Packed cartons are pushed by hand from our packing benches to dispatch, and we want to end that walking.
We need a low autonomous mobile robot that carries them on its flat top and finds its own way among people.

1. Volume: 100 a year.
2. Payload: 100 kg, as two stacked cartons of 540 x 640 x 280 mm. They are centred lengthwise, but may sit 150 mm off to one side.
3. Top surface no higher than 280 mm, for loading by hand.
4. Width, without the load, no more than 720 mm. It must turn round in a 1.3 m aisle.
5. Mass without load no more than 110 kg, the limit of our lifting table.
6. Speed at least 1.4 m/s, laden, on the level.
7. Dry indoor floors with 1:12 ramps. It must start from rest against a 5 mm sill.
8. One charge lasts 12 hours, driving half the time at about 1 m/s, out laden and back empty. Recharging takes at most 2.5 hours, with nobody present. We will build the charging station to suit.
9. It detects people on every side, to performance level d as in ISO 3691-4. Laden, it brakes from full speed within 1.2 m on the level. It also notices obstacles ahead at the height of the load.
10. An emergency stop on each side.
11. If power fails, it holds on the ramp, and one person can then free it and push it.
12. It travels by van with its battery fitted, and must take a 1 g jolt in any direction.
13. One technician can change the battery with hand tools.
14. Material and bought units: at most 9,000 euros a robot. Tooling for the whole product: at most 5,000 euros. We are a sheet-metal and machining shop with two fitters, and have no press tools.

---

**What the ramp, the stop and the sill ask**

I estimate the robot at 83 kg. Until one has been weighed, I work the drives at 94 kg, so 194 kg laden. Climbing 1:12 takes 194 × 9.81 × 0.083 = 158 N, plus 38 N of rolling drag at 2%: 196 N. Stopping at 1.2 m/s² takes 233 N, less about 19 N of drag, taken here at only 1%: 214 N. These forces must pass through the drive wheels' grip, so grip governs the layout.

**Keeping the drive wheels on the floor**

Drive wheels at one end, 305 mm from the middle, would put the far corners 867 mm from the turning centre. That sweeps 1,735 mm, too much for the aisle. With the drive wheels amidships and a castor near each corner, the circle is 1,160 mm.

Six wheels do not all touch at the foot of a ramp. Between castors 610 mm apart, the floor falls 12.7 mm away from a rigid middle wheel, which would lose its drive. So each drive wheel is sprung, with 18 mm of droop and 16 mm of bump.

Two springs of 1.5 N/mm, preloaded by 88 mm, push each wheel down with 264 N. With about 67 N of its own weight, each tread presses with 331 N. At a friction of 0.6 the pair grips 397 N, and 352 N at the ramp's foot, where the springs have lengthened.

A linkage between castors and drive wheels would make grip grow with the payload. It needs more pivots and more room, and the springs already cover most dry cases, so I left it out of this model. The price is paid on damp ramps, and at sills when the load sits to one side.

The castors are 80 mm wheels. A 5 mm sill asks √(40² − 35²)/35 = 0.55 of the laden front pair's 620 N, or 343 N. They stand 470 mm apart, as wide as they can swing inside the skirt. With the cartons 150 mm off centre and the castors swung inward to 210 mm, about 91 N m still hold the far pair down, even at 83 kg. Standing across a 1:12 ramp uses about 52 N m of that.

**A motor that does not fit across**

Between the bearing housing and the electrical bay there are 79 mm. The motor with brake and encoder is 148 mm long. A right-angle 15:1 reducer therefore turns it along the robot. Lying level, it would reach 13 mm below the top of the floor plate at full droop and strike it, so it rises at 15 degrees.

Each 200 W motor gives 0.64 × 15 × 0.9 = 8.6 N m at the wheel. The pair pushes with 229 N rated against the ramp's 196 N, and 533 N at peak. At 3,000 rpm the 150 mm wheel runs at 1.57 m/s.

The axle has its own two 6004 bearings, 24 mm apart, so the reducer carries only torque. At full bump the outer bearing takes 380 × 58/24 = 918 N from the wheel load. Scrubbing sideways at a friction of 0.6 can add 228 × 75/24 = 713 N: 1,631 N in all, against a static rating of about 5,000 N.

A milled 6061 arch carries the drive and slides on two hardened 16 mm rods. They stand in the wheel's own plane, so its load does not tilt the arch. Each rod has two ball bushes 70 mm apart. Peak drive puts 133 × 163/70 = 310 N on the lower one, which is rated at 774 N.

**An open slot all round**

One scanner at the front would leave the tail unseen while the robot turns. Two 270-degree safety scanners at opposite corners see all round, if nothing stands in their plane. So the body is split by a 23 mm slot, with the light at 141.5 mm. The skirt hangs on the floor plate, and the shell is clamped under the deck. Posts, wheel guards and the bay's upper part keep to the scanners' blind sectors. The guards also stop fingers 36 mm inside the slot.

A depth camera tilted up 15 degrees watches for obstacles at the height of the load.

**From deck to castor without bending the floor**

Rails and four posts of 30 x 2 tube lead the payload to folded pockets over the castors. The 4 mm floor plate is left to tie the frame together and to carry the suspensions and the battery. The deck is 8 mm aluminium; in steel of that thickness it would add 20 kg, and on the working mass break the 110 kg limit.

**Twelve hours in the middle of the robot**

The 25.6 V, 60 Ah pack holds 1,536 Wh, of which a tenth stays in reserve. I estimate 88 W on average for controls and 21 W for traction, which gives 12.7 hours. The pack lies at the centre, and its handles reach 236.5 mm, which sets the deck's height. A folded box and a padded bar hold it against the jolt.

At 28 A, of which the controls take about 3.4 A, 54 Ah take 2.2 hours, plus the slow end of the charge. The pads sit behind a window in the front skirt and stay dead until the station's own pilot voltage enables their relay.

Braking energy returns to the pack, or goes to a resistor on the floor plate if the pack cannot take it. Two contactors in series cut the drives.

To push a dead robot, one takes the cap off a socket on the panel, plugs in a 3 m lead and holds down its button. The cap carries a bridge, without which the drives stay off. If the pack is flat, a 24 V lithium battery in the lead's handle frees the brakes: its 1.2 Ah last two hours at their 0.6 A. It is changed every five years. One lead comes with each robot, and they hang beside the ramps and the charging station; the lead is not in the model yet.

Cables run beside the battery box. Those to the motors hang in free bows for the suspension. Slots in the bay pass leads with their plugs on, and split grommets close round them afterwards.

**Folded, turned and milled, with one mould**

Moulded covers would spend the whole tooling budget. Skirts, shell, bay, trays and guards are laser cut and folded. The frame is welded, and its rod holes are reamed afterwards, because they set the wheels in line. Housings, axles, hubs and sleeves are turned; the arches are milled. Only the polyurethane tread needs a mould, a plain ring round the hub.

The two drives are identical, half a turn apart. The two skirts share one shape, and the front one adds a window. Motors, reducers, castors, scanners and switchgear are bought.

**Building it and opening it again**

Each suspension is built upside down on its upper plate, slid in from the side and screwed from below. The trays follow, then the bay's ends, battery, scanners, skirts, shell and deck. Castors unscrew from below. For the battery, six deck screws, four bar screws and two plugs come off, and the pack lifts out through the hatch.

**Check against the brief**

- Volume: no press tools are needed; whether two fitters can build 100 a year is to be tested.
- Payload and offset: met. The tipping sum above holds, the nearer castors carry about 500 N each of their 1,470 N, and the nearer deck rail sees about 50 of its steel's 235 MPa at its middle screw hole.
- Height: met, 248 of 280 mm.
- Width: met, 650 of 720 mm over the stop buttons. Turning: met, 1,160 of 1,300 mm.
- Mass: 83 kg estimated; to be weighed.
- Speed: met, 1.57 m/s against 1.4 at the motors' rated speed, with 38 N of drag against 229 N.
- Ramp: with the cartons centred, met on dry floors, 196 N against 229 N rated and 352 N of grip at the foot. With the cartons 150 mm off centre, the nearer wheel needs about 127 N, above its rated 115 N but below its peak. Long ramps stay open: the buyer has to give their lengths, and the motors' heating has to be worked out and tested, with stronger motors if it is too much.
- Sill: with the cartons centred, 343 N plus about 12 N of drag, against 397 N; to be tested. With them 150 mm off centre it is missed from rest: the nearer drive wheel needs over 250 N and grips 199 N.
- Run time, 12.7 hours, and recharge: to be tested. A pack aged by 6% misses the 12 hours, so its replacement age or a larger pack has to be settled. Driving without a pause gives about 10 hours.
- Detection to level d: the scanners are rated for it; the whole chain has to be calculated to ISO 13849-1 and tested.
- Braking: 1.57²/(2 × 1.2) = 1.03 m, which leaves 0.17/1.57 = 0.11 s for scanners and controls to respond. Their delays are still to be added up, and the stop is to be tested.
- Obstacles at load height: to be tested. The camera sees ahead only, and closer than 0.65 m it misses the top of the load, so the computer must remember what it saw from farther off.
- Emergency stops: met, one on each side, but only 79 mm above the floor, so people must stoop. The buyer has yet to say whether that will do; otherwise they must go on posts at the ends of the deck, clear of the cartons, as the shell itself is only 240 mm high.
- Holding: met on dry floors. The brakes can hold 600 N and the tyres grip at least 352 N, against 158 N.
- Pushing: the button on the plug-in lead frees the brakes, with a fully flat pack too; the effort is to be tested. Freed on a ramp, the laden robot pulls downhill with about 158 − 19 = 139 N, and with a switch that stays on it could run into someone. So the brakes close again when the button is let go.
- Jolt: not met yet. At 1 g the robot pulls 814 N and its tyres grip 397 N, so it needs lashing points, which the model lacks. With them, the jolt is to be tested.
- Battery change: met, ten screws and two plugs free the 13.7 kg pack.
- Cost: not costed, so both limits, 9,000 and 5,000 euros, stay open until bought units, material and mould are priced. Folded covers, shared pieces, passive castors, two scanners and a single mould serve it.

Weak spots: grip does not grow with the payload, so a laden robot skids when it brakes down a damp 1:12 ramp, and the wheel encoders do not see it. The scanners' field is therefore 2.4 m at full speed, and descents are held to 1 m/s. A dip deeper than 18 mm under the drive wheels takes away both drive and braking, so the routes are surveyed before the first run, and such dips are filled or barred in the robot's map.

**What comes next**

The linkage between castors and drive wheels, for the sill with the load to one side, holds up the release. Its lever ratio, its pivots and its room beside the castors' swing have to be worked out. Stiffer springs would need (250 − 199)/(0.6 + 0.55/2) = 58 N more on each tread, and lift the empty robot off its castors at a ramp's brow, where these carry only 814 − 662 − 76 = 76 N in all.

The lashing points and the plug-in lead have to be designed too.

design.py (build123d, millimetres) builds the pieces and their assembly, and ends with product, the parts list, where each made piece names the folder of its shop programs. Its other words: bodies: what moves as one, the first standing still; joins: how the copies of a body hold; joints: a tree, each at 0 in the pose drawn; stops: copies that meet at the end of a range; couples: gears, screws, belts and cables; rolls: how it runs on the floor; springs: their two ends; cables: drawn only; order: each copy with the way it comes from, and how far; show: about six seconds of the product at work; along: threaded on before the wire is fixed; carries: the load of its use; yearly: how many are made in a year; spec: the ratings, loads, sizes and flows of such a product; drives: what moves each axis; tools: tool points with their payload. Part 1 of 4:

FILE: design.py
"""100, an autonomous load carrier: two sprung drive wheels and four castors under a faceted shell. The front, with camera and panel, is +y, the right +x."""

import math
from collections import namedtuple

from build123d import *


# ---------------------------------------------------------------- sizes

Sheet = namedtuple("Sheet", "t r")  # thickness and inside bend radius
SKIN = Sheet(1.5, 1.5)  # steel of the skirts and the bay
ALU = Sheet(2, 2)  # aluminium of shell, trays and battery box
STEEL = Sheet(4, 4)  # plate of the frame
SEAM = 0.5  # root gap where folded edges meet

CLEAR = {3: 3.4, 4: 4.5, 5: 5.5, 6: 6.6, 8: 9}  # ISO 273 clearance holes
PITCH = {3: 0.5, 4: 0.7, 5: 0.8, 6: 1, 8: 1.25}
CORE = {3: 2.5, 4: 3.3, 5: 4.2, 6: 5, 8: 6.8}  # tap drills
CLINCH_HOLE = {3: 4.2, 4: 5.4}
WELD_NUT_HOLE, WELD_NUT_H, WELD_NUT_PILOT = 10.5, 6.5, 0.9  # DIN 929 M8
FLOAT_HOLE = 5.2  # for M4 where bends lie between the holes
RIVET_NUT_HOLE = {5: 7, 6: 9}
RIVET_NUT_HEAD = {5: (10, 1), 6: (13, 1.5)}
LEAD_IN = 0.5

# Body
WIDTH, LENGTH, CORNER = 640, 1060, 85
SKIRT_BOTTOM, SKIRT_TOP = 35, 130
BAND_BOTTOM, BAND_TOP, SHELL_TOP = 153, 200, 240
DECK_W, DECK_L, DECK_T = 596, 830, 8
DECK_BEVEL, DECK_BEVEL_ANGLE = 5, 30
DECK_TOP = SHELL_TOP + DECK_T
RAIL_X, DECK_SCREW_Y = 165, 335
DECK_SCREWS = [(x, y) for x in (-RAIL_X, RAIL_X) for y in (-DECK_SCREW_Y, 0, DECK_SCREW_Y)]
SINK_D = 13.5  # for ISO 10642 M6
HATCH_W, HATCH_L, HATCH_R = 216, 736, 10  # over the electrical bay; the battery lifts out through it
EARTH_STUD = (230, -250)
FLANGE_W, NARROW_LIP, LIP_END = 25, 9, 375  # the top lip narrows beside the scanners
SKIRT_SCREW_IN = 15
SKIRT_SCREWS = [(SKIRT_SCREW_IN - WIDTH / 2, y) for y in (-390, -130, 130, 390)] + [(x, SKIRT_SCREW_IN - LENGTH / 2) for x in (-160, 160)]
SPLICE_H, SPLICE_LEG, SPLICE_SCREWS = 70, 26, [(-22, 14), (22, 14)]  # ties the skirts into a ring at the scanners' corners

# Stop buttons, keyed 22.3 mm panel hole of IEC 60947-5-1
PanelHole = namedtuple("PanelHole", "d notch across")  # the key notch's width, and the size over hole and notch
STOP_Y, STOP_Z, STOP_HOLE = -373, 79, PanelHole(22.3, 3.2, 24.1)
RECESS_L, RECESS_H = 72, 58
RECESS_DEPTH = 24  # the castor swings past behind it
STOP_RISE, STOP_COLLAR, STOP_TRAVEL = RECESS_DEPTH + 5, 8, 5
STOP_BARREL, STOP_BLOCK = 9, (22, 22, 9)  # a short body, which keeps clear of the castor

# Front panel: the end of the bay, behind a window of the skirt. Places are across and above the floor, seen from ahead
WINDOW, WINDOW_Z, WINDOW_R = (218, 72), 85, 6
BUTTON_Z, BUTTON_HOLE = 108, 19.2
BUTTONS, RELEASE_XY = [(-32, BUTTON_Z), (0, BUTTON_Z)], (32, BUTTON_Z)  # power and reset; the brake release socket
FUSE_XY, FUSE_D, FUSE_HOLE = (58, BUTTON_Z), 12, 12.2
ISOLATOR_XY, ISOLATOR_HOLE = (83, 83), PanelHole(30.5, 4.8, 33)
SOCKET_XY, SOCKET_HOLE = (-83, 83), PanelHole(24.5, 3.2, 26.3)
HOLDER_XY, HOLDER_W, HOLDER_H, HOLDER_T, HOLDER_R = (0, 70), 112, 46, 10, 6
BOSS_W, BOSS_H, BOSS_T, HOLDER_SCREW_X = 84, 36, 3, 49
PAD_X, PAD_D, PAD_T, PAD_STUD, PAD_PLAY, JAM_NUT_T = 24, 28, 5, 22, 0.2, 3
PILOTS, PILOT_D, PILOT_STUD = [(0, -10), (0, 10)], 8, 16  # flush with the boss, so 2 behind the pads: they meet the dock last and leave it first

# Frame
FLOOR_Z = SKIRT_BOTTOM + SKIN.t
FLOOR_TOP = FLOOR_Z + STEEL.t
FLOOR_INSET = 5
NOTCH_X, NOTCH_HALF, NOTCH_R, WHEEL_NOTCH_X, WHEEL_NOTCH_HALF = 116, 65, 20, 222, 80
TAB_L, TAB_H, TAB_PLAY = 30, 3, 0.2
CROSS_RIB_Y, CROSS_RIB_L, CROSS_RIB_H, CROSS_RIB_TABS = 170, 580, 25, (-240, 0, 240)
TUBE, TUBE_WALL, TUBE_R = 30, 2, 4
RAIL_TOP = SHELL_TOP - ALU.t
TUBE_Z = RAIL_TOP - TUBE / 2
CROSS_TUBE_Y, CROSS_TUBE_NUTS = 386, (-30, 30)
RAIL_L = 2 * CROSS_TUBE_Y + TUBE
CROSS_TUBE_L = 2 * RAIL_X - TUBE

# Castors with a 100 x 85 plate
CASTOR_X, CASTOR_Y = 235, 305  # as far out as they can swing inside the skirt, the stop buttons' cups and the scanners
CASTOR_D, CASTOR_W, CASTOR_H, CASTOR_TRAIL = 80, 32, 112, 25
CASTOR_PLATE, CASTOR_PLATE_T, CASTOR_BOLTS = (100, 85), 3, (80, 60)
CASTORS = [(x, y) for y in (-CASTOR_Y, CASTOR_Y) for x in (-CASTOR_X, CASTOR_X)]
CASTOR_OPENING, POCKET_W, POCKET_SPAN = 137, 96, 142
LEG_W, LEG_TAB_L, LEG_TABS = 56, 12, (-22, 22)
POCKET_TOP = CASTOR_H + STEEL.t
POST_L = RAIL_TOP - POCKET_TOP
POSTS = [(math.copysign(RAIL_X + TUBE, x), y) for x, y in CASTORS]  # against the deck rails, over the inner edges of the castors' plates

# Electrical bay: floor plate, two welded walls, two screwed ends and the deck shut it off from the scanner slot and the wheels
BAY_X = 111  # to the walls' outsides
BAY_Y = RAIL_L / 2 + RIVET_NUT_HEAD[5][1]  # the ends' insides lie on the rivet nuts
NOSE_Y, NOSE_TOP = 510, 126  # under the scan plane the bay runs on to the skirts
WALL_FLANGE, END_FOOT, END_TOP = 14, 15, 235
END_SCREWS = [(x, NOSE_Y + 8.5) for x in (-45, 45)]
GROMMET_SLOT = (84, 24)  # the open slot passes a plug of 22 across
GROMMET_RIM, GROMMET_T, GROMMET_WAYS, GROMMET_PITCH, GROMMET_BORE, GROMMET_SLIT = 3, 3, 5, 16, 7.5, 0.4
WALL_GROMMET_Y, WALL_GROMMET_Z, END_GROMMET_Z = -STOP_Y - 2 * GROMMET_PITCH, 182, 166

# Drive wheels
TRACK, WHEEL_D, WHEEL_W, TREAD_T, TREAD_CROWN = 520, 150, 30, 8, 1
WHEEL_X, AXLE_Z = TRACK / 2, WHEEL_D / 2
HUB_D, RIM_T, WEB_T, HUB_BORE, WEB_R = WHEEL_D - 2 * TREAD_T, 7, 10, 20, 2
HUB_PCD, HUB_SCREWS = 44, 8
RIB_D, RIB_W = HUB_D + 4, 10  # a knurled rib locks the tread
LIGHTENING_D, LIGHTENING_PCD, LIGHTENING_HOLES = 24, 86, 6

# Wheel carrier and suspension
DROOP, BUMP = 18, 16  # between castors 610 apart, the foot or the brow of a 1:12 ramp takes 12.7
ROD_Y, ROD_D, SPIGOT_D, SPIGOT_L, SPIGOT_SINK = 120, 16, 12, 3.5, 12.6
CARRIER_W, ARCH_R, ARCH_TOP, ARCH_FLAT, ARCH_FOOT, ARCH_BLEND = 40, 82, 101, 55, 94, 10
EAR_TOP, EAR_T, EAR_END = 60, 18, 142
BUSH_D, BUSH_L, BUSH_SEAT = 28, 37, 28.01  # LM16UU ball bush, in a bore of H7
RING_GROOVE_D, RING_LUG, RING_W, RING_HOLE, RING_GAP = 29.4, 4.8, 2.9, 2, 5.4  # DIN 472 for a bore of 28
SLEEVE_D, SLEEVE_BORE, SLEEVE_PILOT, SLEEVE_ENDS = 33, 24, 34, (-64, 50)  # its ends, from the top of the carrier's ear, set the bushes' middles 70 apart
SLEEVE_FLANGE_D, SLEEVE_FLANGE_T, SLEEVE_PCD, SLEEVE_SCREW = 53, 8, 44, 5
CARRIER_SCREWS = [(-45, 85), (-14, 90), (14, 90), (45, 85)]
CARRIER_DOWELS, DOWEL_D, DOWEL_L = [(-30, 89), (30, 89)], 5, 16
CARRIER_TAP, ROD_TAP, TAP_RUNOUT = 16, 19, 5
BUFFER_D, BUFFER_H, BUFFER_Y = 25, 30, 40
SLEEVE_Z = AXLE_Z + EAR_TOP
REACTION_Z = AXLE_Z + ARCH_TOP + BUMP + BUFFER_H
REACTION_T, REACTION_W, REACTION_IN = 6, 40, 72
SPRING_D, SPRING_WIRE, SPRING_COILS, SPRING_PRELOAD = 41, 3, 10, 88  # 1.5 N/mm, so 265 N a wheel: 210 at full droop, 313 at full bump
SEAT_T, SEAT_BORE, SEAT_NECK, SEAT_NECK_L = 3, 16.5, SPRING_D - 2 * SPRING_WIRE - 0.5, 5
SPRING_Z = SLEEVE_Z + SLEEVE_FLANGE_T
SPRING_L = REACTION_Z - SEAT_T - SPRING_Z
FOOT_D, WASHER_T = 36, 4
FOOT_H = SLEEVE_Z + SLEEVE_ENDS[0] - DROOP - WASHER_T - FLOOR_TOP
ROD_L = REACTION_Z - FLOOR_TOP  # between the shoulders; the support post is as long
FLAT_W, FLAT_DEPTH, FLAT_Z = 10, 1.5, ROD_L - 15  # for spanners of 13 and 17, above the bushes' travel
SUPPORT_AT, SUPPORT_D = (-55, -100), 20  # from the wheel's middle
GUARD_L, GUARD_H, GUARD_GAP, GUARD_RETURN, GUARD_TAB_L, GUARD_TAB_W, GUARD_TAB_H = 300, 116, 2, 60, 190, 19.5, 12
GUARD_SCREWS = [(12, -80), (12, 80)]  # from the wheel's middle

# Wheel bearings, reducer and motor, with their stations from the robot's middle
PLATE_T, PLATE_HALF, PLATE_WAIST, PLATE_R = 12, 56, 70, 42
PLATE_X = WHEEL_X - CARRIER_W / 2 - PLATE_T
HOUSING_D, HOUSING_L, HOUSING_PILOT, HOUSING_PCD, HOUSING_SHOULDER = 80, 38, 52, 68, 36
HOUSING_COUNTERBORE = (11, 6.5)
GEARBOX_X = PLATE_X - HOUSING_L
BEARING_BORE, BEARING_D, BEARING_W = 20, 42, 12  # 6004-2RS with C3 clearance
BEARING_X = (GEARBOX_X + 6, GEARBOX_X + 30)
SPACER_L = BEARING_X[1] - BEARING_X[0] - BEARING_W
SPACER_D, SPACER_BORE, SPACER_COLLAR, SPACER_COLLAR_W = 26, 20.2, 35, 4
BEARING_SEAT, END_FLOAT = 42.01, 0.1  # H7: the outer rings stand still, and slide in
SEAL_BORE, SEAL_D, SEAL_W = 25, 42.2, 7  # its rubber case is oversize
AXLE_FLANGE_D, AXLE_FLANGE_T, AXLE_PILOT_L, AXLE_END_D, AXLE_END_L = 56, 10, 8, 18, 40
AXLE_FACE = WHEEL_X - WEB_T / 2
CLIP_GROOVE_D, CLIP_GROOVE_W, CLIP_T, CLIP_EDGE = 19, 1.3, 1.2, 2.2  # DIN 471 for a shaft of 20, and DIN 472 for a bore of 28
BUSH_DEPTH = CLIP_EDGE + CLIP_GROOVE_W  # from each end of the sleeve
KEY_W, KEY_L, KEY_DEPTH = 6, 28, 3.5  # DIN 6885 A
AXLE_STEP = BEARING_X[0] - CLIP_GROOVE_W - CLIP_EDGE
KEY_X = AXLE_STEP - AXLE_END_L / 2
SLIP, GRIP, PRESS = 0.03, 0.01, 0.02  # off a shaft that slides in, on a k6 bearing seat, off an N7 hole
RATIO, MOTOR_SLOPE = 15, 15
GEARBOX_DEPTH, GEARBOX_PILOT, GEARBOX_PILOT_L, NECK_L = 70, 50, 3, 100
MOTOR_SQUARE, MOTOR_PILOT, MOTOR_PCD, MOTOR_SHAFT, MOTOR_FLANGE_T = 60, 50, 70, 14, 8  # 60 mm servo flange
MOTOR_L, BRAKE_L, ENCODER_L = 85, 40, 23

# Battery pack, with its fuse and terminals inside its case
BATTERY = (180, 310, 148)
HANDLE, HANDLE_BAR, HANDLE_Y = (134, 18, 42), 12, 52
PLUG_Y, PLUG_H, DATA_SOCKET = 72, 16, (0, -135)
BATTERY_PLAY, MAT_T, PAD_FOAM, BOX_H, BOX_LIP, BOX_FLANGE = 0.5, 4, (150, 50, 20), 156, 30, 15
BOX_W, BOX_L = (size + 2 * (BATTERY_PLAY + ALU.t) for size in BATTERY[:2])
BOX_SCREWS = [(x, y) for x in (-65, 65) for y in (-120, 120)]
BAR_Z, BAR_L, BAR_W, BAR_H, BAR_RISE = FLOOR_TOP + BOX_H, 214, 60, 14, 13
BAR_SCREWS = [(s * (BOX_W / 2 + 8.5), y) for s in (-1, 1) for y in (-14, 14)]

# Trays and electronics
TRAY_W, TRAY_L, TRAY_H, TRAY_LIP, TRAY_FOOT, TRAY_Y = 210, 250, 20, 14, 22, 323
TRAY_TOP = FLOOR_TOP + TRAY_H
TRAY_SCREWS = [(x, s * (TRAY_L / 2 + 11)) for x in (-75, 75) for s in (-1, 1)]
BOARD_W, BOARD_L, BOARD_T, BOARD_Y, STANDOFF_L, HEADER_H = 180, 100, 1.6, -68, 10, 9
BOARD_HOLES = [(x, y) for x in (-85, 0, 85) for y in (-45, 45)]
BOARD_PLUGS = {
    "router power": (-66, 38), "computer power": (-44, 38), "supply": (-20, 38), "computer link": (20, 38), "power button": (44, 38), "loudspeaker": (66, 38),
    "safety": (-66, -38), "right brake": (-42, -38), "left brake": (-20, -38), "charge relay": (20, -38), "drive logic": (44, -38), "battery bus": (66, -38),
    "brake release": (-81, -24), "dock pilot": (81, -22),
}
COMPUTER, COMPUTER_Y, COMPUTER_SCREWS = (150, 105, 50), 66, [(x, y) for x in (-83, 83) for y in (-35, 35)]
CONTROLLER, CONTROLLER_Y, CONTROLLER_SCREWS = (130, 80, 30), 72, [(x, y) for x in (-73, 73) for y in (-30, 30)]
RESISTOR, RESISTOR_XY, RESISTOR_SCREWS = (28, 14, 14), (30, 10), [(-9, -10), (9, 10)]
DIN_W, DIN_H, DIN_L, DIN_Y, DIN_SCREWS = 35, 7.5, 200, -58, (-70, 0, 70)  # EN 60715 top-hat rail
DEVICE_L, DEVICE_H, TERMINAL_Z = 86, 70, 42
DEVICES = {"negative": 24, "relay": 27, "charge": 18, "main": 18, "control": 18, "first": 27, "second": 27, "safety": 45}  # widths along the rail
MOUNT_T = 2  # of the units' mounting flanges
ROUTER, ROUTER_Z, ROUTER_SCREWS = (83, 74, 28), 169, [(-48, 0), (48, 0)]
CONVERTER, CONVERTER_XY, CONVERTER_SCREWS, CONVERTER_EAR_W = (70, 70, 35), (-171, 210), [(-41, 0), (41, 0)], 40
DUMP, DUMP_XY, DUMP_SCREWS = (135, 30, 60), (137, -268), [(-75, 0), (75, 0)]  # the braking resistor, outside the bay
SPEAKER_AT, SPEAKER_W, SPEAKER_PITCH, SPEAKER_H, SPEAKER_MAGNET, SOUND_HOLE = (240, -204), 52, 42, 35, 40, 10

# The units' keyed sockets, each with the plug of its lead
PLUG_SIZE = (12, 12, 10)
COMPUTER_PORTS = {"power": (-54, 25), "network": (-18, 25), "camera": (18, 25), "link": (54, 25)}
CONTROLLER_PORTS = {
    "left motor": (-54, -32), "left encoder": (-32, -32), "logic": (-10, -32), "quick stop": (10, -32), "right encoder": (32, -32), "right motor": (54, -32),
    "minus": (-43, -12), "plus": (43, -12), "braking resistor": (21, -12),
}
ROUTER_PORTS = {"computer": (-24, -22), "power": (24, -22), "rear scanner": (-24, 0), "front scanner": (24, 0), "aerial 1": (-24, 24), "aerial 2": (24, 24)}
CONVERTER_PORTS = {"plus": (20, 22), "minus": (0, 0), "output": (-20, -22)}
DUMP_PORTS = {"controller": (-57, 0)}
SAFETY_PORTS = {"left encoder": (-11, 11), "right encoder": (11, 11), "front scanner": (-11, -11), "rear scanner": (11, -11)}

# Scanners, camera and aerials
SCAN_Z = (SKIRT_TOP + BAND_BOTTOM) / 2
SCANNER_AT, SCANNER_W, SCANNER_H, SCANNER_BASE, SCANNER_BEAM = (274, -423), 80, 95, 46, 67
SCANNER_TURN = 137.5  # one edge of the field passes outside the wheel guard, the other outside the bay's end
SCANNER_SOCKETS, SCANNER_SCREWS = (26, 32, 18), [(x, z) for x in (-20, 20) for z in (10, 34)]
BRACKET_W, BRACKET_H, BRACKET_FOOT, BRACKET_SCREWS = 56, 78, 55, [(-15, -8), (15, -8)]
JACK_SCREWS, JACK_L = [(0, 10), (0, -24)], 5  # they level the beam, and the bracket's screws clamp against them
CAMERA, CAMERA_SCREWS, LENSES, LENS_DROP = (99, 23, 20), (-22.5, 22.5), (-35, -10, 20, 35), 12
CAMERA_TILT = 15  # it sees from 14 degrees below level to 44 above: the top of the load from 0.65 m
SHELF_W, SHELF_Z, SHELF_END = 100, 182, 496
CAMERA_WINDOW, CAMERA_WINDOW_Z = (104, 26), 178
AERIALS = [(x, 488) for x in (-130, 130)]  # on the outside of the front shoulder, which is their ground plane
AERIAL_D, AERIAL_H, AERIAL_STUD, AERIAL_STUD_L, AERIAL_PLUG_D, AERIAL_PLUG_L = 46, 24, 12, 10, 9, 14  # their domes stay under the deck's level

# The load
CARTON, CARTON_CAP, CARTON_WALL = (540, 640, 280), 43, 4

UP = (Align.CENTER, Align.CENTER, Align.MIN)
DOWN = (Align.CENTER, Align.CENTER, Align.MAX)


# ---------------------------------------------------------------- modelling helpers


def octagon(width, length, inset=0):
    """The body's plan, anticlockwise from the left end of its rear edge."""
    x, y, cut = width / 2 - inset, length / 2 - inset, CORNER - inset * (2 - math.sqrt(2))
    return [(cut - x, -y), (x - cut, -y), (x, cut - y), (x, y - cut), (x - cut, y), (cut - x, y), (-x, y - cut), (-x, cut - y)]


def half_turn(points):
    """The points, and the same again on the diagonally opposite side."""
    return [*points, *[(-x, -y) for x, y in points]]


def face(plane, points):
    return Face(Wire.make_polygon([plane.from_local_coords(p) for p in points]))


def revolved(*profile):
    """Adds the solid that a profile of (radius, z) points sweeps about Z."""
    revolve(face(Plane.XZ, profile), Axis.Z)


def wall(plane, sheet, *outline):
    """Adds a flat of sheet metal on the plane."""
    extrude(face(plane, outline), sheet.t, dir=plane.z_dir)


def bend_axis(edge, sheet, angle):
    return Axis(edge.from_local_coords((0, 0, sheet.t + sheet.r if angle > 0 else -sheet.r)), edge.x_dir * math.copysign(1, angle))


def beyond(edge, sheet, angle):
    """The plane of the flat after a bend along the edge plane's x axis, toward its +z if the angle is positive."""
    axis = bend_axis(edge, sheet, angle)
    turned = lambda way: way.rotate(Axis((0, 0, 0), axis.direction), abs(angle))
    return Plane(axis.position + turned(edge.origin - axis.position), edge.x_dir, turned(edge.z_dir))


def bend(edge, sheet, x0, x1, angle):
    """Adds a bend from x0 to x1. Returns the plane of the next flat."""
    revolve(face(edge, [(x0, 0, 0), (x1, 0, 0), (x1, 0, sheet.t), (x0, 0, sheet.t)]), bend_axis(edge, sheet, angle), abs(angle))
    return beyond(edge, sheet, angle)


def along(plane, distance):
    return plane.shift_origin(plane.from_local_coords((0, distance, 0)))


def flange(edge, sheet, width, angle, flat, spread=0):
    """Adds a bend and the rectangular flat beyond it. Returns the plane at its far edge."""
    plane, x = bend(edge, sheet, -width / 2, width / 2, angle), width / 2 + spread
    wall(plane, sheet, (-x, 0), (x, 0), (x, flat), (-x, flat))
    return along(plane, flat)


def rim(distance, turn, z=0):
    """The edge plane of a level flat, that far out along +y turned about Z."""
    return Plane(Rot(0, 0, turn) * Pos(0, distance, z))


def outer(sheet):
    return sheet.r + sheet.t


def blind_tap(size, depth):
    """A tapped hole, and its drilling beyond the thread, at the current locations."""
    Hole(size / 2, depth)
    Hole(CORE[size] / 2, depth + TAP_RUNOUT)


def keyed_hole(hole, depth):
    """A panel hole with its key notch toward +y, at the current locations."""
    Hole(hole.d / 2, depth)
    Box(hole.notch, hole.across - hole.d / 2, 2 * depth, align=(Align.CENTER, Align.MIN, Align.CENTER), mode=Mode.SUBTRACT)


def locating_lug(hole):
    """Adds the lug under a switch's collar that stands in the panel's notch."""
    Box(hole.notch - 0.2, hole.across - hole.d / 2 - 0.2, SKIN.t - 0.2, align=(Align.CENTER, Align.MIN, Align.MAX))


def plugs(plane, points):
    """Adds a socket at each point of the plane, with its plug and the plug's key."""
    width, depth, height = PLUG_SIZE
    with Locations(*[plane.location * Pos(p) for p in points]):
        Box(width, depth, height / 2, align=UP)
        Box(width - 3, depth - 3, height, align=UP)
        Box(2, depth / 2 - 0.5, height - 1, align=(Align.CENTER, Align.MIN, Align.MIN))


# ---------------------------------------------------------------- covers


def make_top_plate():
    with BuildPart() as plate:
        with BuildSketch():
            Polygon(*octagon(DECK_W, DECK_L), align=None)
        extrude(amount=DECK_T - DECK_BEVEL)
        inset = DECK_BEVEL / math.tan(math.radians(DECK_BEVEL_ANGLE))
        loft([face(Plane.XY.offset(DECK_T - DECK_BEVEL), octagon(DECK_W, DECK_L)), face(Plane.XY.offset(DECK_T), octagon(DECK_W, DECK_L, inset))], ruled=True)
        with Locations(*[(x, y, DECK_T) for x, y in DECK_SCREWS]):
            CounterSinkHole(CLEAR[6] / 2, SINK_D / 2, counter_sink_angle=90)
    return plate.part


# The shell's eight petals, anticlockwise from the rear: each is a sloping shoulder and an upright band
TOPS = [Vector(*p, SHELL_TOP) for p in octagon(DECK_W, DECK_L)]
KNEES = [Vector(*p, BAND_TOP) for p in octagon(WIDTH, LENGTH)]
WAYS = [(TOPS[(k + 1) % 8] - TOPS[k]).normalized() for k in range(8)]
OUTS = [way.cross(Vector(0, 0, 1)) for way in WAYS]
RUNS = [(KNEES[k] - TOPS[k]).dot(OUTS[k]) for k in range(8)]
SLOPES = [math.degrees(math.atan2(SHELL_TOP - BAND_TOP, run)) for run in RUNS]
NORMALS = [(OUTS[k] * (SHELL_TOP - BAND_TOP) + Vector(0, 0, RUNS[k])).normalized() for k in range(8)]


def setback(radius, angle):
    return radius * math.tan(math.radians(angle / 2))


def top_edge(k, radius):
    """Where the top's flat ends, before an edge of that outside radius."""
    return Plane(TOPS[k] - OUTS[k] * setback(radius, SLOPES[k]) - Vector(0, 0, ALU.t), -WAYS[k], (0, 0, 1))


def span(plane, k, faces, folded, gap=SEAM / 2):
    """How far a petal reaches along the plane's x axis to the mitres with its neighbours; it keeps a gap from those of its own blank."""
    ends = []
    for other, corner, own in zip(((k + 1) % 8, k - 1), (KNEES[(k + 1) % 8], KNEES[k]), folded):
        mitre = (faces[k] - faces[other]).normalized()
        ends.append((gap * own - (plane.origin - corner).dot(mitre)) / plane.x_dir.dot(mitre))
    return ends


def petals(*group):
    """Adds petals that are folded from one blank: they hang together by their bands."""
    for k in group:
        shoulder, knee_setback = beyond(top_edge(k, outer(ALU)), ALU, -SLOPES[k]), setback(outer(ALU), 90 - SLOPES[k])
        start, end = -setback(ALU.r, SLOPES[k]), math.hypot(RUNS[k], SHELL_TOP - BAND_TOP) - setback(outer(ALU), SLOPES[k]) - knee_setback
        knee, folded, drop = along(shoulder, end), [(k + step) % 8 in group for step in (1, -1)], BAND_TOP - BAND_BOTTOM - knee_setback
        high, low, upright = span(along(shoulder, start), k, NORMALS, folded), span(knee, k, NORMALS, folded), span(knee, k, OUTS, folded)
        wall(shoulder, ALU, (high[0], start), (high[1], start), (low[1], end), (low[0], end))
        band = bend(knee, ALU, max(low[0], upright[0]) + ALU.t, min(low[1], upright[1]) - ALU.t, SLOPES[k] - 90)
        a, b = span(band, k, OUTS, folded, ALU.r * math.sin(math.radians(22.5)))
        wall(band, ALU, (a, 0), (b, 0), (b, drop), (a, drop))
        if folded[0]:
            bend(Plane(band.from_local_coords((a, drop)), (0, 0, -1), OUTS[k]), ALU, BAND_BOTTOM - BAND_TOP + outer(ALU), 0, -45)


def make_shell_top():
    """Sides and ends are TIG welded round it, and the seams filled and dressed. The weld metal is left out"""
    lines = [Axis(edge.origin, edge.x_dir) for edge in (top_edge(k, ALU.t) for k in range(8))]
    corners = [lines[k].intersect(lines[k - 1]) for k in range(8)]
    with BuildPart() as top:
        with BuildSketch(Plane.XY.offset(RAIL_TOP)):
            Polygon(*[(p.X, p.Y) for p in corners], align=None)
            RectangleRounded(HATCH_W, HATCH_L, HATCH_R, mode=Mode.SUBTRACT)
            with Locations(*DECK_SCREWS):  # the rivet nuts' heads locate it
                Circle(RIVET_NUT_HEAD[6][0] / 2 + 0.5, mode=Mode.SUBTRACT)
            with Locations(EARTH_STUD):
                Circle(2, mode=Mode.SUBTRACT)
        extrude(amount=ALU.t)
    return top.part


def make_shell_side():
    with BuildPart() as side:
        petals(2)
    return side.part


def make_shell_end():
    with BuildPart() as end:
        petals(7, 0, 1)
    return end.part


AERIAL_SEATS = [Location((x, -y, SHELL_TOP - (y - DECK_L / 2) * math.tan(math.radians(SLOPES[0]))), (SLOPES[0], 0, 0)) for x, y in AERIALS]


def make_shell_front():
    """An end with the camera's window in its band, and holes in its shoulder for the aerials' studs."""
    with BuildPart() as front:
        petals(7, 0, 1)
        with BuildSketch(Plane.XZ.offset(LENGTH / 2).shift_origin((0, -LENGTH / 2, CAMERA_WINDOW_Z))):
            RectangleRounded(*CAMERA_WINDOW, WINDOW_R)
        extrude(amount=-ALU.t, mode=Mode.SUBTRACT)
        with Locations(*AERIAL_SEATS):
            Hole((AERIAL_STUD + 0.5) / 2, 2 * ALU.t)
    return front.part


SPLICE_AT = Location(Plane((*octagon(WIDTH, LENGTH, SKIN.t)[6], (SKIRT_BOTTOM + SKIRT_TOP) / 2), (0, 0, -1), (1, 0, 0))) * Pos(0, -setback(outer(SKIN), 45))
SPLICE_HOLES = [beyond(Plane.XY, SKIN, 45).location * Pos(p) for p in SPLICE_SCREWS]


def make_skirt_splice():
    """One leg is spot welded inside the end of a skirt's side; the other skirt is screwed to the second."""
    with BuildPart() as splice:
        Box(SPLICE_H, SPLICE_LEG, SKIN.t, align=(Align.CENTER, Align.MAX, Align.MIN))
        flange(Plane.XY, SKIN, SPLICE_H, 45, SPLICE_LEG)
        with Locations(*SPLICE_HOLES):
            Hole(CLINCH_HOLE[4] / 2, 2 * SKIN.t)
    return splice.part


def skirt_half():
    """A side, a corner, an end and the scanner's corner, folded from one strip."""
    plan = [Vector(p) for p in octagon(WIDTH, LENGTH, SKIN.t)]
    low, high = SKIRT_BOTTOM + outer(SKIN), SKIRT_TOP - outer(SKIN)
    mitre = math.tan(math.radians(22.5))
    wide, narrow = FLANGE_W - outer(SKIN), NARROW_LIP - outer(SKIN)
    with BuildPart() as skirt:
        for k in (-2, -1, 0, 1):
            way = (plan[k + 1] - plan[k]).normalized()
            out, middle = way.cross(Vector(0, 0, 1)), (plan[k] + plan[k + 1]) / 2
            x = (plan[k + 1] - plan[k]).length / 2 - SKIN.r * mitre
            wall(Plane(middle, way, out), SKIN, (-x, low), (x, low), (x, high), (-x, high))
            if k < 1:
                bend(Plane(middle + way * x, (0, 0, -1), out), SKIN, -high, -low, -45)
            x -= SEAM
            end = lambda depth: x - depth * mitre
            sole = bend(Plane(middle + Vector(0, 0, low), -way, out), SKIN, -x, x, -90)
            wall(sole, SKIN, (-x, 0), (x, 0), (end(wide), wide), (-end(wide), wide))
            lip = bend(Plane(middle + Vector(0, 0, high), way, out), SKIN, -x, x, -90)
            if k == -2:
                wall(lip, SKIN, (-x, 0), (x, 0), (end(wide), wide), (wide - narrow - LIP_END, wide), (-LIP_END, narrow), (-end(narrow), narrow))
            else:
                depth = narrow if k == 1 else wide
                wall(lip, SKIN, (-x, 0), (x, 0), (end(depth), depth), (-end(depth), depth))
        with Locations(*[Pos(x, y, SKIRT_BOTTOM) for x, y in SKIRT_SCREWS], *[Rot(0, 0, 180) * SPLICE_AT * hole for hole in SPLICE_HOLES]):
            Hole(FLOAT_HOLE / 2, 2 * SKIN.t)
        with Locations(*[(-CASTOR_X, y, SKIRT_BOTTOM) for y in (-CASTOR_Y, CASTOR_Y)]):  # the castors swing through the sole
            Hole(CASTOR_OPENING / 2, 2 * SKIN.t)
        with Locations((-WIDTH / 2, STOP_Y, STOP_Z)):
            Box(4 * SKIN.t, RECESS_L, RECESS_H, mode=Mode.SUBTRACT)
    return skirt.part


def make_rear_skirt():
    return skirt_half()


def make_front_skirt():
    with BuildPart() as skirt:
        add(skirt_half())
        with BuildSketch(Plane.XZ.offset(LENGTH / 2).shift_origin((0, -LENGTH / 2, WINDOW_Z))):
            RectangleRounded(*WINDOW, WINDOW_R)
        extrude(amount=-SKIN.t, mode=Mode.SUBTRACT)
    return skirt.part


def make_button_cup():
    """The recess behind an opening of the skirt; its floor is z = 0."""
    x, y = RECESS_H / 2 - SKIN.r, RECESS_L / 2 - SKIN.r
    with BuildPart() as recess:
        Box(2 * x, 2 * y, SKIN.t, align=DOWN)
        keyed_hole(STOP_HOLE, SKIN.t)
        for turn, distance, half in ((0, y, x), (90, x, y), (180, y, x), (270, x, y)):
            flange(rim(distance, turn, -SKIN.t), SKIN, 2 * half, 90, RECESS_DEPTH - outer(SKIN), SKIN.r - SEAM / 2)
    return recess.part


# ---------------------------------------------------------------- frame

SCANNER = Pos(*SCANNER_AT) * Rot(0, 0, -SCANNER_TURN)  # its +y looks out of the corner


def under_scanners(points):
    return half_turn([tuple((SCANNER * Pos(p)).position)[:2] for p in points])


CONVERTER_TAPS = [(CONVERTER_XY[0] + x, CONVERTER_XY[1] + y) for x, y in CONVERTER_SCREWS]
DUMP_TAPS = [(DUMP_XY[0] - y, DUMP_XY[1] + x) for x, y in DUMP_SCREWS]
FLOOR_TAPS = {
    4: half_turn(SKIRT_SCREWS + END_SCREWS + [(x, TRAY_Y + y) for x, y in TRAY_SCREWS]) + BOX_SCREWS + CONVERTER_TAPS + DUMP_TAPS + under_scanners(JACK_SCREWS),
    3: [(SPEAKER_AT[0] + i * SPEAKER_PITCH / 2, SPEAKER_AT[1] + j * SPEAKER_PITCH / 2) for i in (-1, 1) for j in (-1, 1)],
}
RODS = [(WHEEL_X, -ROD_Y), (WHEEL_X, ROD_Y)]
SUPPORT = (WHEEL_X + SUPPORT_AT[0], SUPPORT_AT[1])


def make_floor_plate():
    with BuildPart() as plate:
        with BuildSketch() as outline:
            Polygon(*octagon(WIDTH, LENGTH, FLOOR_INSET), align=None)
            for start, half in ((NOTCH_X, NOTCH_HALF), (WHEEL_NOTCH_X, WHEEL_NOTCH_HALF)):  # the drives slide in from the sides
                with Locations(*half_turn([(WIDTH / 2, 0)])):
                    Rectangle(WIDTH - 2 * start, 2 * half, mode=Mode.SUBTRACT)
            fillet(outline.vertices().filter_by(lambda v: abs(v.X) > NOTCH_X + 1), 1.5 * STEEL.t)
            fillet(outline.vertices().filter_by(lambda v: abs(v.X) < NOTCH_X + 1), NOTCH_R)
            with Locations(*CASTORS):
                Circle(CASTOR_OPENING / 2, mode=Mode.SUBTRACT)
            with Locations(*[(x + s * (POCKET_SPAN + STEEL.t) / 2, y + tab) for x, y in CASTORS for s in (-1, 1) for tab in LEG_TABS]):
                Rectangle(STEEL.t + TAB_PLAY, LEG_TAB_L + TAB_PLAY, mode=Mode.SUBTRACT)
            with Locations(*half_turn([(x, CROSS_RIB_Y) for x in CROSS_RIB_TABS])):
                Rectangle(TAB_L + TAB_PLAY, STEEL.t + TAB_PLAY, mode=Mode.SUBTRACT)
            with Locations(*half_turn([SUPPORT])):
                Circle(CLEAR[8] / 2, mode=Mode.SUBTRACT)
            with Locations(*under_scanners(BRACKET_SCREWS)):
                Circle(CLEAR[4] / 2, mode=Mode.SUBTRACT)
            with Locations(SPEAKER_AT):
                Circle(SOUND_HOLE / 2, mode=Mode.SUBTRACT)
                with PolarLocations(1.5 * SOUND_HOLE, 6):
                    Circle(SOUND_HOLE / 2, mode=Mode.SUBTRACT)
            for size, places in FLOOR_TAPS.items():
                with Locations(*places):
                    Circle(size / 2, mode=Mode.SUBTRACT)
        extrude(amount=STEEL.t)
        with Locations(*[(x, y, STEEL.t) for x, y in half_turn(RODS)]):  # reamed in one jig after welding: they set the wheels in line
            CounterSinkHole(SPIGOT_D / 2, SPIGOT_SINK / 2, counter_sink_angle=90)
    return plate.part


def make_cross_rib():
    """It stands on y = 0, with tabs below."""
    with BuildPart() as rib:
        with BuildSketch() as outline:
            Rectangle(CROSS_RIB_L, CROSS_RIB_H, align=(Align.CENTER, Align.MIN))
            chamfer(outline.vertices().group_by(Axis.Y)[-1], 10)
            with Locations(*[(x, -TAB_H / 2) for x in CROSS_RIB_TABS]):
                Rectangle(TAB_L, TAB_H)
        extrude(amount=STEEL.t / 2, both=True)
    return rib.part


def make_castor_pocket():
    x = POCKET_SPAN / 2 - STEEL.r
    with BuildPart() as pocket:
        with BuildSketch() as top:
            Rectangle(2 * x, POCKET_W)
            chamfer(top.vertices(), (POCKET_W - LEG_W) / 2)
            with GridLocations(*CASTOR_BOLTS, 2, 2):
                Circle(WELD_NUT_HOLE / 2, mode=Mode.SUBTRACT)
        extrude(amount=STEEL.t)
        for turn in (90, 270):
            foot = flange(rim(x, turn), STEEL, LEG_W, -90, CASTOR_H - FLOOR_TOP - STEEL.r)
            for tab in LEG_TABS:
                wall(foot, STEEL, (tab - LEG_TAB_L / 2, 0), (tab + LEG_TAB_L / 2, 0), (tab + LEG_TAB_L / 2, TAB_H), (tab - LEG_TAB_L / 2, TAB_H))
    return pocket.part


def make_bay_wall():
    """A side of the bay and web of the frame: x runs along the robot, y is the height above the floor, and z = 0 is its inside."""
    nose, step, end = NOSE_Y - SKIN.t - SEAM, NOSE_TOP - SKIN.t - SEAM, BAY_Y - SEAM
    tube, under, top = CROSS_TUBE_Y - TUBE / 2 - SEAM, RAIL_TOP - TUBE, RAIL_TOP - SEAM - outer(SKIN)
    half = [(nose, FLOOR_TOP), (nose, step - SKIN.r), (nose - SKIN.r, step), (end, step), (end, under), (tube, under), (tube, top)]
    with BuildPart() as side:
        with BuildSketch():
            Polygon(*half, *[(-x, y) for x, y in reversed(half)], align=None)
            with Locations((-CROSS_RIB_Y, FLOOR_TOP), (CROSS_RIB_Y, FLOOR_TOP)):
                Rectangle(STEEL.t + TAB_PLAY, 2 * (CROSS_RIB_H + TAB_PLAY), mode=Mode.SUBTRACT)
            with Locations((-WALL_GROMMET_Y, WALL_GROMMET_Z), (WALL_GROMMET_Y, WALL_GROMMET_Z)):
                SlotOverall(*GROMMET_SLOT, mode=Mode.SUBTRACT)
        extrude(amount=SKIN.t)
        flange(rim(top, 0), SKIN, 2 * tube, 90, WALL_FLANGE - SKIN.r)
    return side.part


PANEL = Plane((0, NOSE_Y, 0), (-1, 0, 0), (0, 1, 0))
END_OUTSIDE, END_INSIDE = Plane((0, BAY_Y + SKIN.t, 0), (-1, 0, 0), (0, 1, 0)), Plane((0, BAY_Y, 0), (1, 0, 0), (0, -1, 0))


def bay_end():
    """A step over the walls' noses, from the cross tube down to the floor plate."""
    near, far, under = BAY_Y + outer(SKIN), NOSE_Y - outer(SKIN), NOSE_TOP - SKIN.t
    with BuildPart() as end:
        wall(Plane.XY.offset(under), SKIN, (-BAY_X, near), (BAY_X, near), (BAY_X, far), (-BAY_X, far))
        flange(rim(-near, 180, under), SKIN, 2 * BAY_X, 90, END_TOP - NOSE_TOP - SKIN.r)
        panel = flange(rim(far, 0, under), SKIN, 2 * BAY_X, -90, NOSE_TOP - FLOOR_TOP - 2 * outer(SKIN))
        flange(panel, SKIN, 2 * BAY_X, 90, END_FOOT - SKIN.r)
        with Locations(*[(x, y, FLOOR_TOP) for x, y in END_SCREWS]):
            Hole(FLOAT_HOLE / 2, 2 * SKIN.t)
        with Locations(*[END_OUTSIDE.location * Pos(x, TUBE_Z) for x in CROSS_TUBE_NUTS]):
            Hole(CLEAR[6] / 2, 2 * SKIN.t)  # for M5, across three bends
    return end.part


ROUTER_NUTS = [(x, ROUTER_Z + y) for x, y in ROUTER_SCREWS]
HOLDER_SCREWS = [(HOLDER_XY[0] + x, HOLDER_XY[1]) for x in (-HOLDER_SCREW_X, HOLDER_SCREW_X)]


def make_bay_rear():
    with BuildPart() as end:
        add(bay_end())
        with Locations(*[END_INSIDE.location * Pos(p) for p in ROUTER_NUTS]):
            Hole(CLINCH_HOLE[4] / 2, 2 * SKIN.t)
    return end.part


def make_bay_front():
    """It is the panel too, so the switches' and pads' terminals lie inside the bay, and the skirt comes off without them."""
    with BuildPart() as end:
        add(bay_end())
        with BuildSketch(PANEL):
            with Locations(HOLDER_XY):
                RectangleRounded(BOSS_W + 1, BOSS_H + 1, HOLDER_R + 0.5)
            for places, diameter in (([*BUTTONS, RELEASE_XY], BUTTON_HOLE), ([FUSE_XY], FUSE_HOLE), (HOLDER_SCREWS, CLEAR[4])):
                with Locations(*places):
                    Circle(diameter / 2)
        extrude(amount=-SKIN.t, mode=Mode.SUBTRACT)
        for place, hole in ((ISOLATOR_XY, ISOLATOR_HOLE), (SOCKET_XY, SOCKET_HOLE)):
            with Locations(PANEL.location * Pos(place)):
                keyed_hole(hole, 2 * SKIN.t)
        with BuildSketch(END_OUTSIDE):
            with Locations((0, END_GROMMET_Z)):
                SlotOverall(*GROMMET_SLOT)
        extrude(amount=-SKIN.t, mode=Mode.SUBTRACT)
    return end.part


def square_tube(length):
    with BuildPart() as tube:
        with BuildSketch():
            RectangleRounded(TUBE, TUBE, TUBE_R)
            RectangleRounded(TUBE - 2 * TUBE_WALL, TUBE - 2 * TUBE_WALL, TUBE_R - TUBE_WALL, mode=Mode.SUBTRACT)
        extrude(amount=length / 2, both=True)
    return tube.part


def make_post():
    return square_tube(POST_L)


def nut_tube(length, places, size):
    with BuildPart() as tube:
        add(square_tube(length))
        with Locations(*[Location((0, TUBE / 2, z), (-90, 0, 0)) for z in places]):
            Hole(RIVET_NUT_HOLE[size] / 2, 2 * TUBE_WALL)
    return tube.part


def make_deck_rail():
    return nut_tube(RAIL_L, (-DECK_SCREW_Y, 0, DECK_SCREW_Y), 6)


def make_cross_tube():
    return nut_tube(CROSS_TUBE_L, CROSS_TUBE_NUTS, 5)


# ---------------------------------------------------------------- drive and suspension


def make_wheel_carrier():
    """The arch over the wheel, about the wheel's middle."""
    with BuildPart() as carrier:
        with BuildSketch(Plane.YZ) as side:
            half = [(EAR_END, EAR_TOP - EAR_T), (EAR_END, EAR_TOP), (ARCH_FOOT, EAR_TOP), (ARCH_FLAT, ARCH_TOP)]
            Polygon(*half, *[(-y, z) for y, z in reversed(half)], align=None)
            fillet(side.vertices().filter_by(lambda v: abs(v.X) < EAR_END), ARCH_BLEND)
            Circle(ARCH_R, mode=Mode.SUBTRACT)
        extrude(amount=CARRIER_W / 2, both=True)
        with Locations((0, -ROD_Y, EAR_TOP), (0, ROD_Y, EAR_TOP)):
            CounterSinkHole(SLEEVE_PILOT / 2, SLEEVE_PILOT / 2 + LEAD_IN, EAR_T + 1, 90)
            with PolarLocations(SLEEVE_PCD / 2, 4, 45):
                Hole(CLEAR[SLEEVE_SCREW] / 2, EAR_T + 1)
        with Locations(*[Location((-CARRIER_W / 2, y, z), (0, -90, 0)) for y, z in CARRIER_SCREWS]):
            blind_tap(6, CARRIER_TAP)
        with Locations(*[Location((-CARRIER_W / 2, y, z), (0, -90, 0)) for y, z in CARRIER_DOWELS]):
            Hole((DOWEL_D - PRESS) / 2, DOWEL_L / 2 + 1)
    return carrier.part


def make_bush_sleeve():
    """It holds a ball bush at each end, so the wheel's pull reaches them as two side forces. The spring stands on its flange, whose underside is z = 0."""
    (low, high), wall_r, pilot, seat, neck = SLEEVE_ENDS, SLEEVE_D / 2, (SLEEVE_PILOT - SLIP) / 2, BUSH_SEAT / 2, SLEEVE_FLANGE_T + SEAT_NECK_L
    depth = BUSH_DEPTH + BUSH_L + END_FLOAT
    mouth = [  # radius and depth
        (wall_r, LEAD_IN), (wall_r - LEAD_IN, 0), (seat + LEAD_IN, 0), (seat, LEAD_IN), (seat, CLIP_EDGE), (RING_GROOVE_D / 2, CLIP_EDGE),
        (RING_GROOVE_D / 2, BUSH_DEPTH), (seat, BUSH_DEPTH), (seat, depth), (SLEEVE_BORE / 2, depth),
    ]
    with BuildPart() as sleeve:
        with BuildSketch(Plane.XZ):
            Polygon(
                (wall_r, -EAR_T), (pilot, LEAD_IN - EAR_T), (pilot, 0), (SLEEVE_FLANGE_D / 2, 0), (SLEEVE_FLANGE_D / 2, SLEEVE_FLANGE_T),
                (SEAT_NECK / 2, SLEEVE_FLANGE_T), (SEAT_NECK / 2, neck - 2 * LEAD_IN), (wall_r, neck),
                *[(r, high - z) for r, z in mouth], *[(r, low + z) for r, z in reversed(mouth)],
                align=None,
            )
        revolve(axis=Axis.Z)
        Box(CARRIER_W, CARRIER_W, 2 * (high - low), mode=Mode.INTERSECT)
        with PolarLocations(SLEEVE_PCD / 2, 4, 45):
            Hole(SLEEVE_SCREW / 2)  # tapped
    return sleeve.part


GUARD_X, GUARD_TOP = CARRIER_W / 2 + GUARD_GAP + ALU.t, GUARD_H / 2 + GUARD_TAB_H


def make_wheel_guard():
    """It hangs from the reaction plate, and keeps a finger in the scanner slot from wheel, carrier and springs. Its outside is z = 0."""
    x, top = GUARD_L / 2 - outer(ALU), GUARD_TOP - ALU.r
    half = [(x, -GUARD_H / 2), (x, GUARD_H / 2), (GUARD_TAB_L / 2, top)]
    with BuildPart() as guard:
        with BuildSketch():
            Polygon(*half, *[(-a, b) for a, b in reversed(half)], align=None)
        extrude(amount=ALU.t)
        flange(rim(top, 0), ALU, GUARD_TAB_L, 90, GUARD_TAB_W - outer(ALU))
        for turn in (90, 270):
            flange(rim(x, turn), ALU, GUARD_H, 90, GUARD_RETURN - outer(ALU))
        with Locations(*[Location((-y, GUARD_TOP, GUARD_X - across), (90, 0, 0)) for across, y in GUARD_SCREWS]):
            Hole(CLEAR[5] / 2, 2 * ALU.t)
    return guard.part


def make_gearbox_plate():
    with BuildPart() as plate:
        with BuildSketch() as outline:
            Polygon((PLATE_R, 0), (PLATE_HALF, PLATE_WAIST), (PLATE_HALF, ARCH_TOP), (-PLATE_HALF, ARCH_TOP), (-PLATE_HALF, PLATE_WAIST), (-PLATE_R, 0), align=None)
            fillet(outline.vertices().group_by(Axis.Y)[-1], 6)
            Circle(PLATE_R)
        extrude(amount=PLATE_T)
        with Locations(Rot(180, 0, 0)):
            CounterSinkHole(HOUSING_PILOT / 2, HOUSING_PILOT / 2 + LEAD_IN, counter_sink_angle=90)
        with Locations((0, 0, PLATE_T)):
            with PolarLocations(HOUSING_PCD / 2, 4, 45 + MOTOR_SLOPE):
                CounterBoreHole(CLEAR[6] / 2, HOUSING_COUNTERBORE[0] / 2, HOUSING_COUNTERBORE[1])
        with Locations(*CARRIER_SCREWS):
            Hole(CLEAR[6] / 2)
        with Locations(*CARRIER_DOWELS):
            Hole((DOWEL_D + SLIP) / 2)
    return plate.part

def make_bearing_housing():
    """From the reducer's face, z = 0, out to the seal."""
    top, pilot, seat = HOUSING_L + PLATE_T, (HOUSING_PILOT - SLIP) / 2, BEARING_SEAT / 2
    inner, outer_seat, recess = BEARING_X[0] + BEARING_W + END_FLOAT - GEARBOX_X, BEARING_X[1] - GEARBOX_X, GEARBOX_PILOT_L + 1
    with BuildPart() as housing:
        with BuildSketch(Plane.XZ):
            Polygon(
                (GEARBOX_PILOT / 2 + LEAD_IN, 0), (HOUSING_D / 2 - LEAD_IN, 0), (HOUSING_D / 2, LEAD_IN), (HOUSING_D / 2, HOUSING_L - LEAD_IN), (HOUSING_D / 2 - LEAD_IN, HOUSING_L),
                (pilot, HOUSING_L), (pilot, top - LEAD_IN), (pilot - LEAD_IN, top), (seat + LEAD_IN, top), (seat, top - LEAD_IN),
                (seat, outer_seat), (HOUSING_SHOULDER / 2, outer_seat), (HOUSING_SHOULDER / 2, inner), (seat, inner),
                (seat, recess + LEAD_IN), (seat + LEAD_IN, recess), (GEARBOX_PILOT / 2, recess), (GEARBOX_PILOT / 2, LEAD_IN),
                align=None,
            )
        revolve(axis=Axis.Z)
        with PolarLocations(HOUSING_PCD / 2, 4, 45):
            Hole(CLEAR[6] / 2)
    return housing.part


def make_bearing_spacer():
    """It stands between the inner rings, so that the axle's press force goes past the balls. Its collar centres it in the housing until then."""
    half = [(SPACER_BORE / 2, SPACER_L / 2 - LEAD_IN), (SPACER_BORE / 2 + LEAD_IN, SPACER_L / 2), (SPACER_D / 2, SPACER_L / 2), (SPACER_D / 2, SPACER_COLLAR_W / 2), (SPACER_COLLAR / 2, SPACER_COLLAR_W / 2)]
    with BuildPart() as spacer:
        with BuildSketch(Plane.XZ):
            Polygon(*[(r, -z) for r, z in half], *reversed(half), align=None)
        revolve(axis=Axis.Z)
    return spacer.part


def make_axle():
    """From the face that the wheel bolts to, z = 0, in to the keyed end."""
    pilot, seat, land, end = (HUB_BORE - SLIP) / 2, (BEARING_BORE + GRIP) / 2, (BEARING_BORE - SLIP) / 2, (AXLE_END_D - SLIP) / 2
    shoulder, groove, step = BEARING_X[1] + BEARING_W - AXLE_FACE, BEARING_X[0] - AXLE_FACE, AXLE_STEP - AXLE_FACE
    with BuildPart() as axle:
        with BuildSketch(Plane.XZ):
            Polygon(
                (0, AXLE_PILOT_L), (pilot - LEAD_IN, AXLE_PILOT_L), (pilot, AXLE_PILOT_L - LEAD_IN), (pilot, 0),
                (AXLE_FLANGE_D / 2 - LEAD_IN, 0), (AXLE_FLANGE_D / 2, -LEAD_IN), (AXLE_FLANGE_D / 2, LEAD_IN - AXLE_FLANGE_T), (AXLE_FLANGE_D / 2 - LEAD_IN, -AXLE_FLANGE_T),
                (SEAL_BORE / 2, -AXLE_FLANGE_T), (SEAL_BORE / 2, shoulder + 2 * LEAD_IN), (SEAL_BORE / 2 - LEAD_IN, shoulder), (seat, shoulder),
                (seat, groove), (CLIP_GROOVE_D / 2, groove), (CLIP_GROOVE_D / 2, groove - CLIP_GROOVE_W), (land, groove - CLIP_GROOVE_W),
                (land, step + LEAD_IN), (land - LEAD_IN, step), (end, step), (end, step - AXLE_END_L + LEAD_IN), (end - LEAD_IN, step - AXLE_END_L), (0, step - AXLE_END_L),
                align=None,
            )
        revolve(axis=Axis.Z)
        with Locations((0, 0, -AXLE_FLANGE_T / 2)):
            with PolarLocations(HUB_PCD / 2, HUB_SCREWS):
                Hole(3, AXLE_FLANGE_T / 2)  # M6
        with BuildSketch(Plane.YZ.offset(AXLE_END_D / 2 - KEY_DEPTH)):
            with Locations((0, KEY_X - AXLE_FACE)):
                SlotOverall(KEY_L, KEY_W - PRESS, rotation=90)
        extrude(amount=KEY_W, mode=Mode.SUBTRACT)
    return axle.part


def make_wheel_hub():
    rim_in = HUB_D / 2 - RIM_T
    half = [(HUB_BORE / 2, WEB_T / 2 - LEAD_IN), (HUB_BORE / 2 + LEAD_IN, WEB_T / 2), (rim_in - WEB_R, WEB_T / 2), (rim_in, WEB_T / 2 + WEB_R), (rim_in, WHEEL_W / 2 - LEAD_IN), (rim_in + LEAD_IN, WHEEL_W / 2)]
    half += [(HUB_D / 2, WHEEL_W / 2), (HUB_D / 2, RIB_W / 2), (RIB_D / 2, RIB_W / 2)]
    with BuildPart() as hub:
        with BuildSketch(Plane.XZ):
            Polygon(*[(r, -z) for r, z in half], *reversed(half), align=None)
        revolve(axis=Axis.Z)
        with PolarLocations(HUB_PCD / 2, HUB_SCREWS):
            Hole(CLEAR[6] / 2)
        with PolarLocations(LIGHTENING_PCD / 2, LIGHTENING_HOLES):
            Hole(LIGHTENING_D / 2)
    return hub.part


def make_tread():
    """Polyurethane of 92 Shore A, moulded onto the primed hub."""
    with BuildPart() as tread:
        with BuildSketch(Plane.XZ) as section:
            with BuildLine():
                edge = WHEEL_D / 2 - TREAD_CROWN
                Polyline((edge, WHEEL_W / 2), (HUB_D / 2, WHEEL_W / 2), (HUB_D / 2, -WHEEL_W / 2), (edge, -WHEEL_W / 2))
                ThreePointArc((edge, -WHEEL_W / 2), (WHEEL_D / 2, 0), (edge, WHEEL_W / 2))
            make_face()
            fillet(section.vertices().group_by(Axis.X)[-1], 2)
            Rectangle(RIB_D, RIB_W, mode=Mode.SUBTRACT)
        revolve(axis=Axis.Z)
    return tread.part


def pillar(diameter, spigot=0):
    """A bar from the floor plate, z = 0, to the reaction plate: tapped at both ends, with two flats for a spanner."""
    with BuildPart() as bar:
        Cylinder(diameter / 2, ROD_L, align=UP)
        if spigot:
            with Locations((0, 0, ROD_L / 2)):
                Cylinder((SPIGOT_D - SLIP) / 2, ROD_L + 2 * spigot)
        rims = bar.edges().filter_by(GeomType.CIRCLE)
        chamfer(rims.filter_by(lambda rim: rim.radius > diameter / 2 - LEAD_IN or not 0 <= round(rim.arc_center.Z, 1) <= ROD_L), LEAD_IN)
        with Locations((0, 0, -spigot), (0, 0, ROD_L + spigot)):
            blind_tap(8, ROD_TAP)
        with Locations((-diameter / 2, 0, FLAT_Z), (diameter / 2, 0, FLAT_Z)):
            Box(2 * FLAT_DEPTH, diameter, FLAT_W, mode=Mode.SUBTRACT)
    return bar.part


def make_guide_rod():
    """Its spigots stand in reamed holes of both plates, as far apart as the carrier's bushes."""
    return pillar(ROD_D, SPIGOT_L)


def make_support_post():
    return pillar(SUPPORT_D)


def make_rod_foot():
    """The droop stop. Its set screw keeps springs and carrier on the rods until the suspension stands on the floor plate."""
    with BuildPart() as foot:
        Cylinder(FOOT_D / 2, FOOT_H, align=UP)
        Hole((ROD_D + 2 * SLIP) / 2)
        chamfer(foot.edges().group_by(Axis.Z)[-1], LEAD_IN)
        with Locations(Location((FOOT_D / 2, 0, FOOT_H / 2), (0, 90, 0))):
            Hole(2, FOOT_D / 2)  # M4
    return foot.part


def make_droop_washer():
    with BuildPart() as washer:
        Cylinder(FOOT_D / 2, WASHER_T, align=UP)
        Hole((ROD_D + 0.4) / 2)
    return washer.part


def make_spring():
    with BuildPart() as spring:
        Cylinder(SPRING_D / 2, SPRING_L, align=UP)
        Hole(SPRING_D / 2 - SPRING_WIRE)
    return spring.part


def make_spring_seat():
    """Its neck centres the top of the spring."""
    bore, neck, top = SEAT_BORE / 2, SEAT_NECK / 2, SEAT_T + SEAT_NECK_L
    with BuildPart() as seat:
        with BuildSketch(Plane.XZ):
            Polygon(
                (bore + LEAD_IN, 0), (SPRING_D / 2, 0), (SPRING_D / 2, SEAT_T), (neck, SEAT_T), (neck, top - 2 * LEAD_IN), (neck - 2 * LEAD_IN, top),
                (bore + LEAD_IN, top), (bore, top - LEAD_IN), (bore, LEAD_IN),
                align=None,
            )
        revolve(axis=Axis.Z)
    return seat.part


def make_reaction_plate():
    x, y = REACTION_W / 2, ROD_Y + REACTION_W / 2
    with BuildPart() as plate:
        with BuildSketch() as outline:
            Polygon((x, -y), (x, y), (-x, y), (-REACTION_IN, SUPPORT_AT[1] + 3 * x), (-REACTION_IN, SUPPORT_AT[1] - x / 2), (-2 * x, -y), align=None)
            fillet(outline.vertices(), 8)
            with Locations((-1.5 * x, -1.5 * x)):
                SlotOverall(ROD_Y + x, x, rotation=90, mode=Mode.SUBTRACT)
            with Locations(SUPPORT_AT):
                Circle(CLEAR[8] / 2, mode=Mode.SUBTRACT)
            with Locations((0, -BUFFER_Y), (0, BUFFER_Y)):
                Circle(3, mode=Mode.SUBTRACT)  # M6
            with Locations(*GUARD_SCREWS):
                Circle(2.5, mode=Mode.SUBTRACT)  # M5
        extrude(amount=REACTION_T)
        with Locations(*[Location((0, y, 0), (180, 0, 0)) for y in (-ROD_Y, ROD_Y)]):
            CounterSinkHole(SPIGOT_D / 2, SPIGOT_SINK / 2, counter_sink_angle=90)
    return plate.part


# ---------------------------------------------------------------- battery box, trays and brackets


def make_battery_box():
    """Its flanges lead the battery in, and roof the cable ways between it and the bay's walls."""
    x, y = BOX_W / 2 - outer(ALU), BOX_L / 2 - outer(ALU)
    with BuildPart() as box:
        Box(2 * x, 2 * y, ALU.t, align=UP)
        with Locations(*BOX_SCREWS):
            Hole(CLEAR[4] / 2)
        for turn in (0, 180):
            flange(rim(y, turn), ALU, 2 * x, 90, BOX_LIP - outer(ALU))
            top = flange(rim(x, turn + 90), ALU, 2 * y, 90, BOX_H - 2 * outer(ALU))
            flange(top, ALU, 2 * y, -90, BOX_FLANGE - ALU.r)
        with Locations(*[(px, py, BOX_H) for px, py in BAR_SCREWS]):
            Hole(CLINCH_HOLE[4] / 2, 2 * ALU.t)
    return box.part


def make_battery_bar():
    """A bridge that holds the battery down between its handles. Its feet stand on the box's flanges, z = 0."""
    x, y = BATTERY[0] / 2 - outer(ALU), BAR_W / 2 - outer(ALU)
    with BuildPart() as bar:
        with Locations((0, 0, BAR_RISE)):
            Box(2 * x, 2 * y, ALU.t, align=UP)
        for turn in (0, 180):
            flange(rim(y, turn, BAR_RISE), ALU, 2 * (x - outer(ALU)), 90, BAR_H - outer(ALU))
            leg = flange(rim(x, turn + 90, BAR_RISE), ALU, 2 * (y - outer(ALU)), -90, BAR_RISE - ALU.r - outer(ALU))
            flange(leg, ALU, 2 * (y - outer(ALU)), 90, (BAR_L - BATTERY[0]) / 2 - ALU.r)
        with Locations(*BAR_SCREWS):
            Hole(CLEAR[4] / 2)
    return bar.part


def make_battery_mat():
    with BuildPart() as mat:
        with BuildSketch():
            RectangleRounded(BATTERY[0] - 2 * ALU.r, BATTERY[1] - 2 * ALU.r, 5)
            with Locations(*BOX_SCREWS):
                Circle(6, mode=Mode.SUBTRACT)  # clears the screw heads
        extrude(amount=MAT_T)
    return mat.part


def make_bar_pad():
    with BuildPart() as pad:
        with BuildSketch():
            RectangleRounded(*PAD_FOAM[:2], 5)
        extrude(amount=-PAD_FOAM[2])
    return pad.part
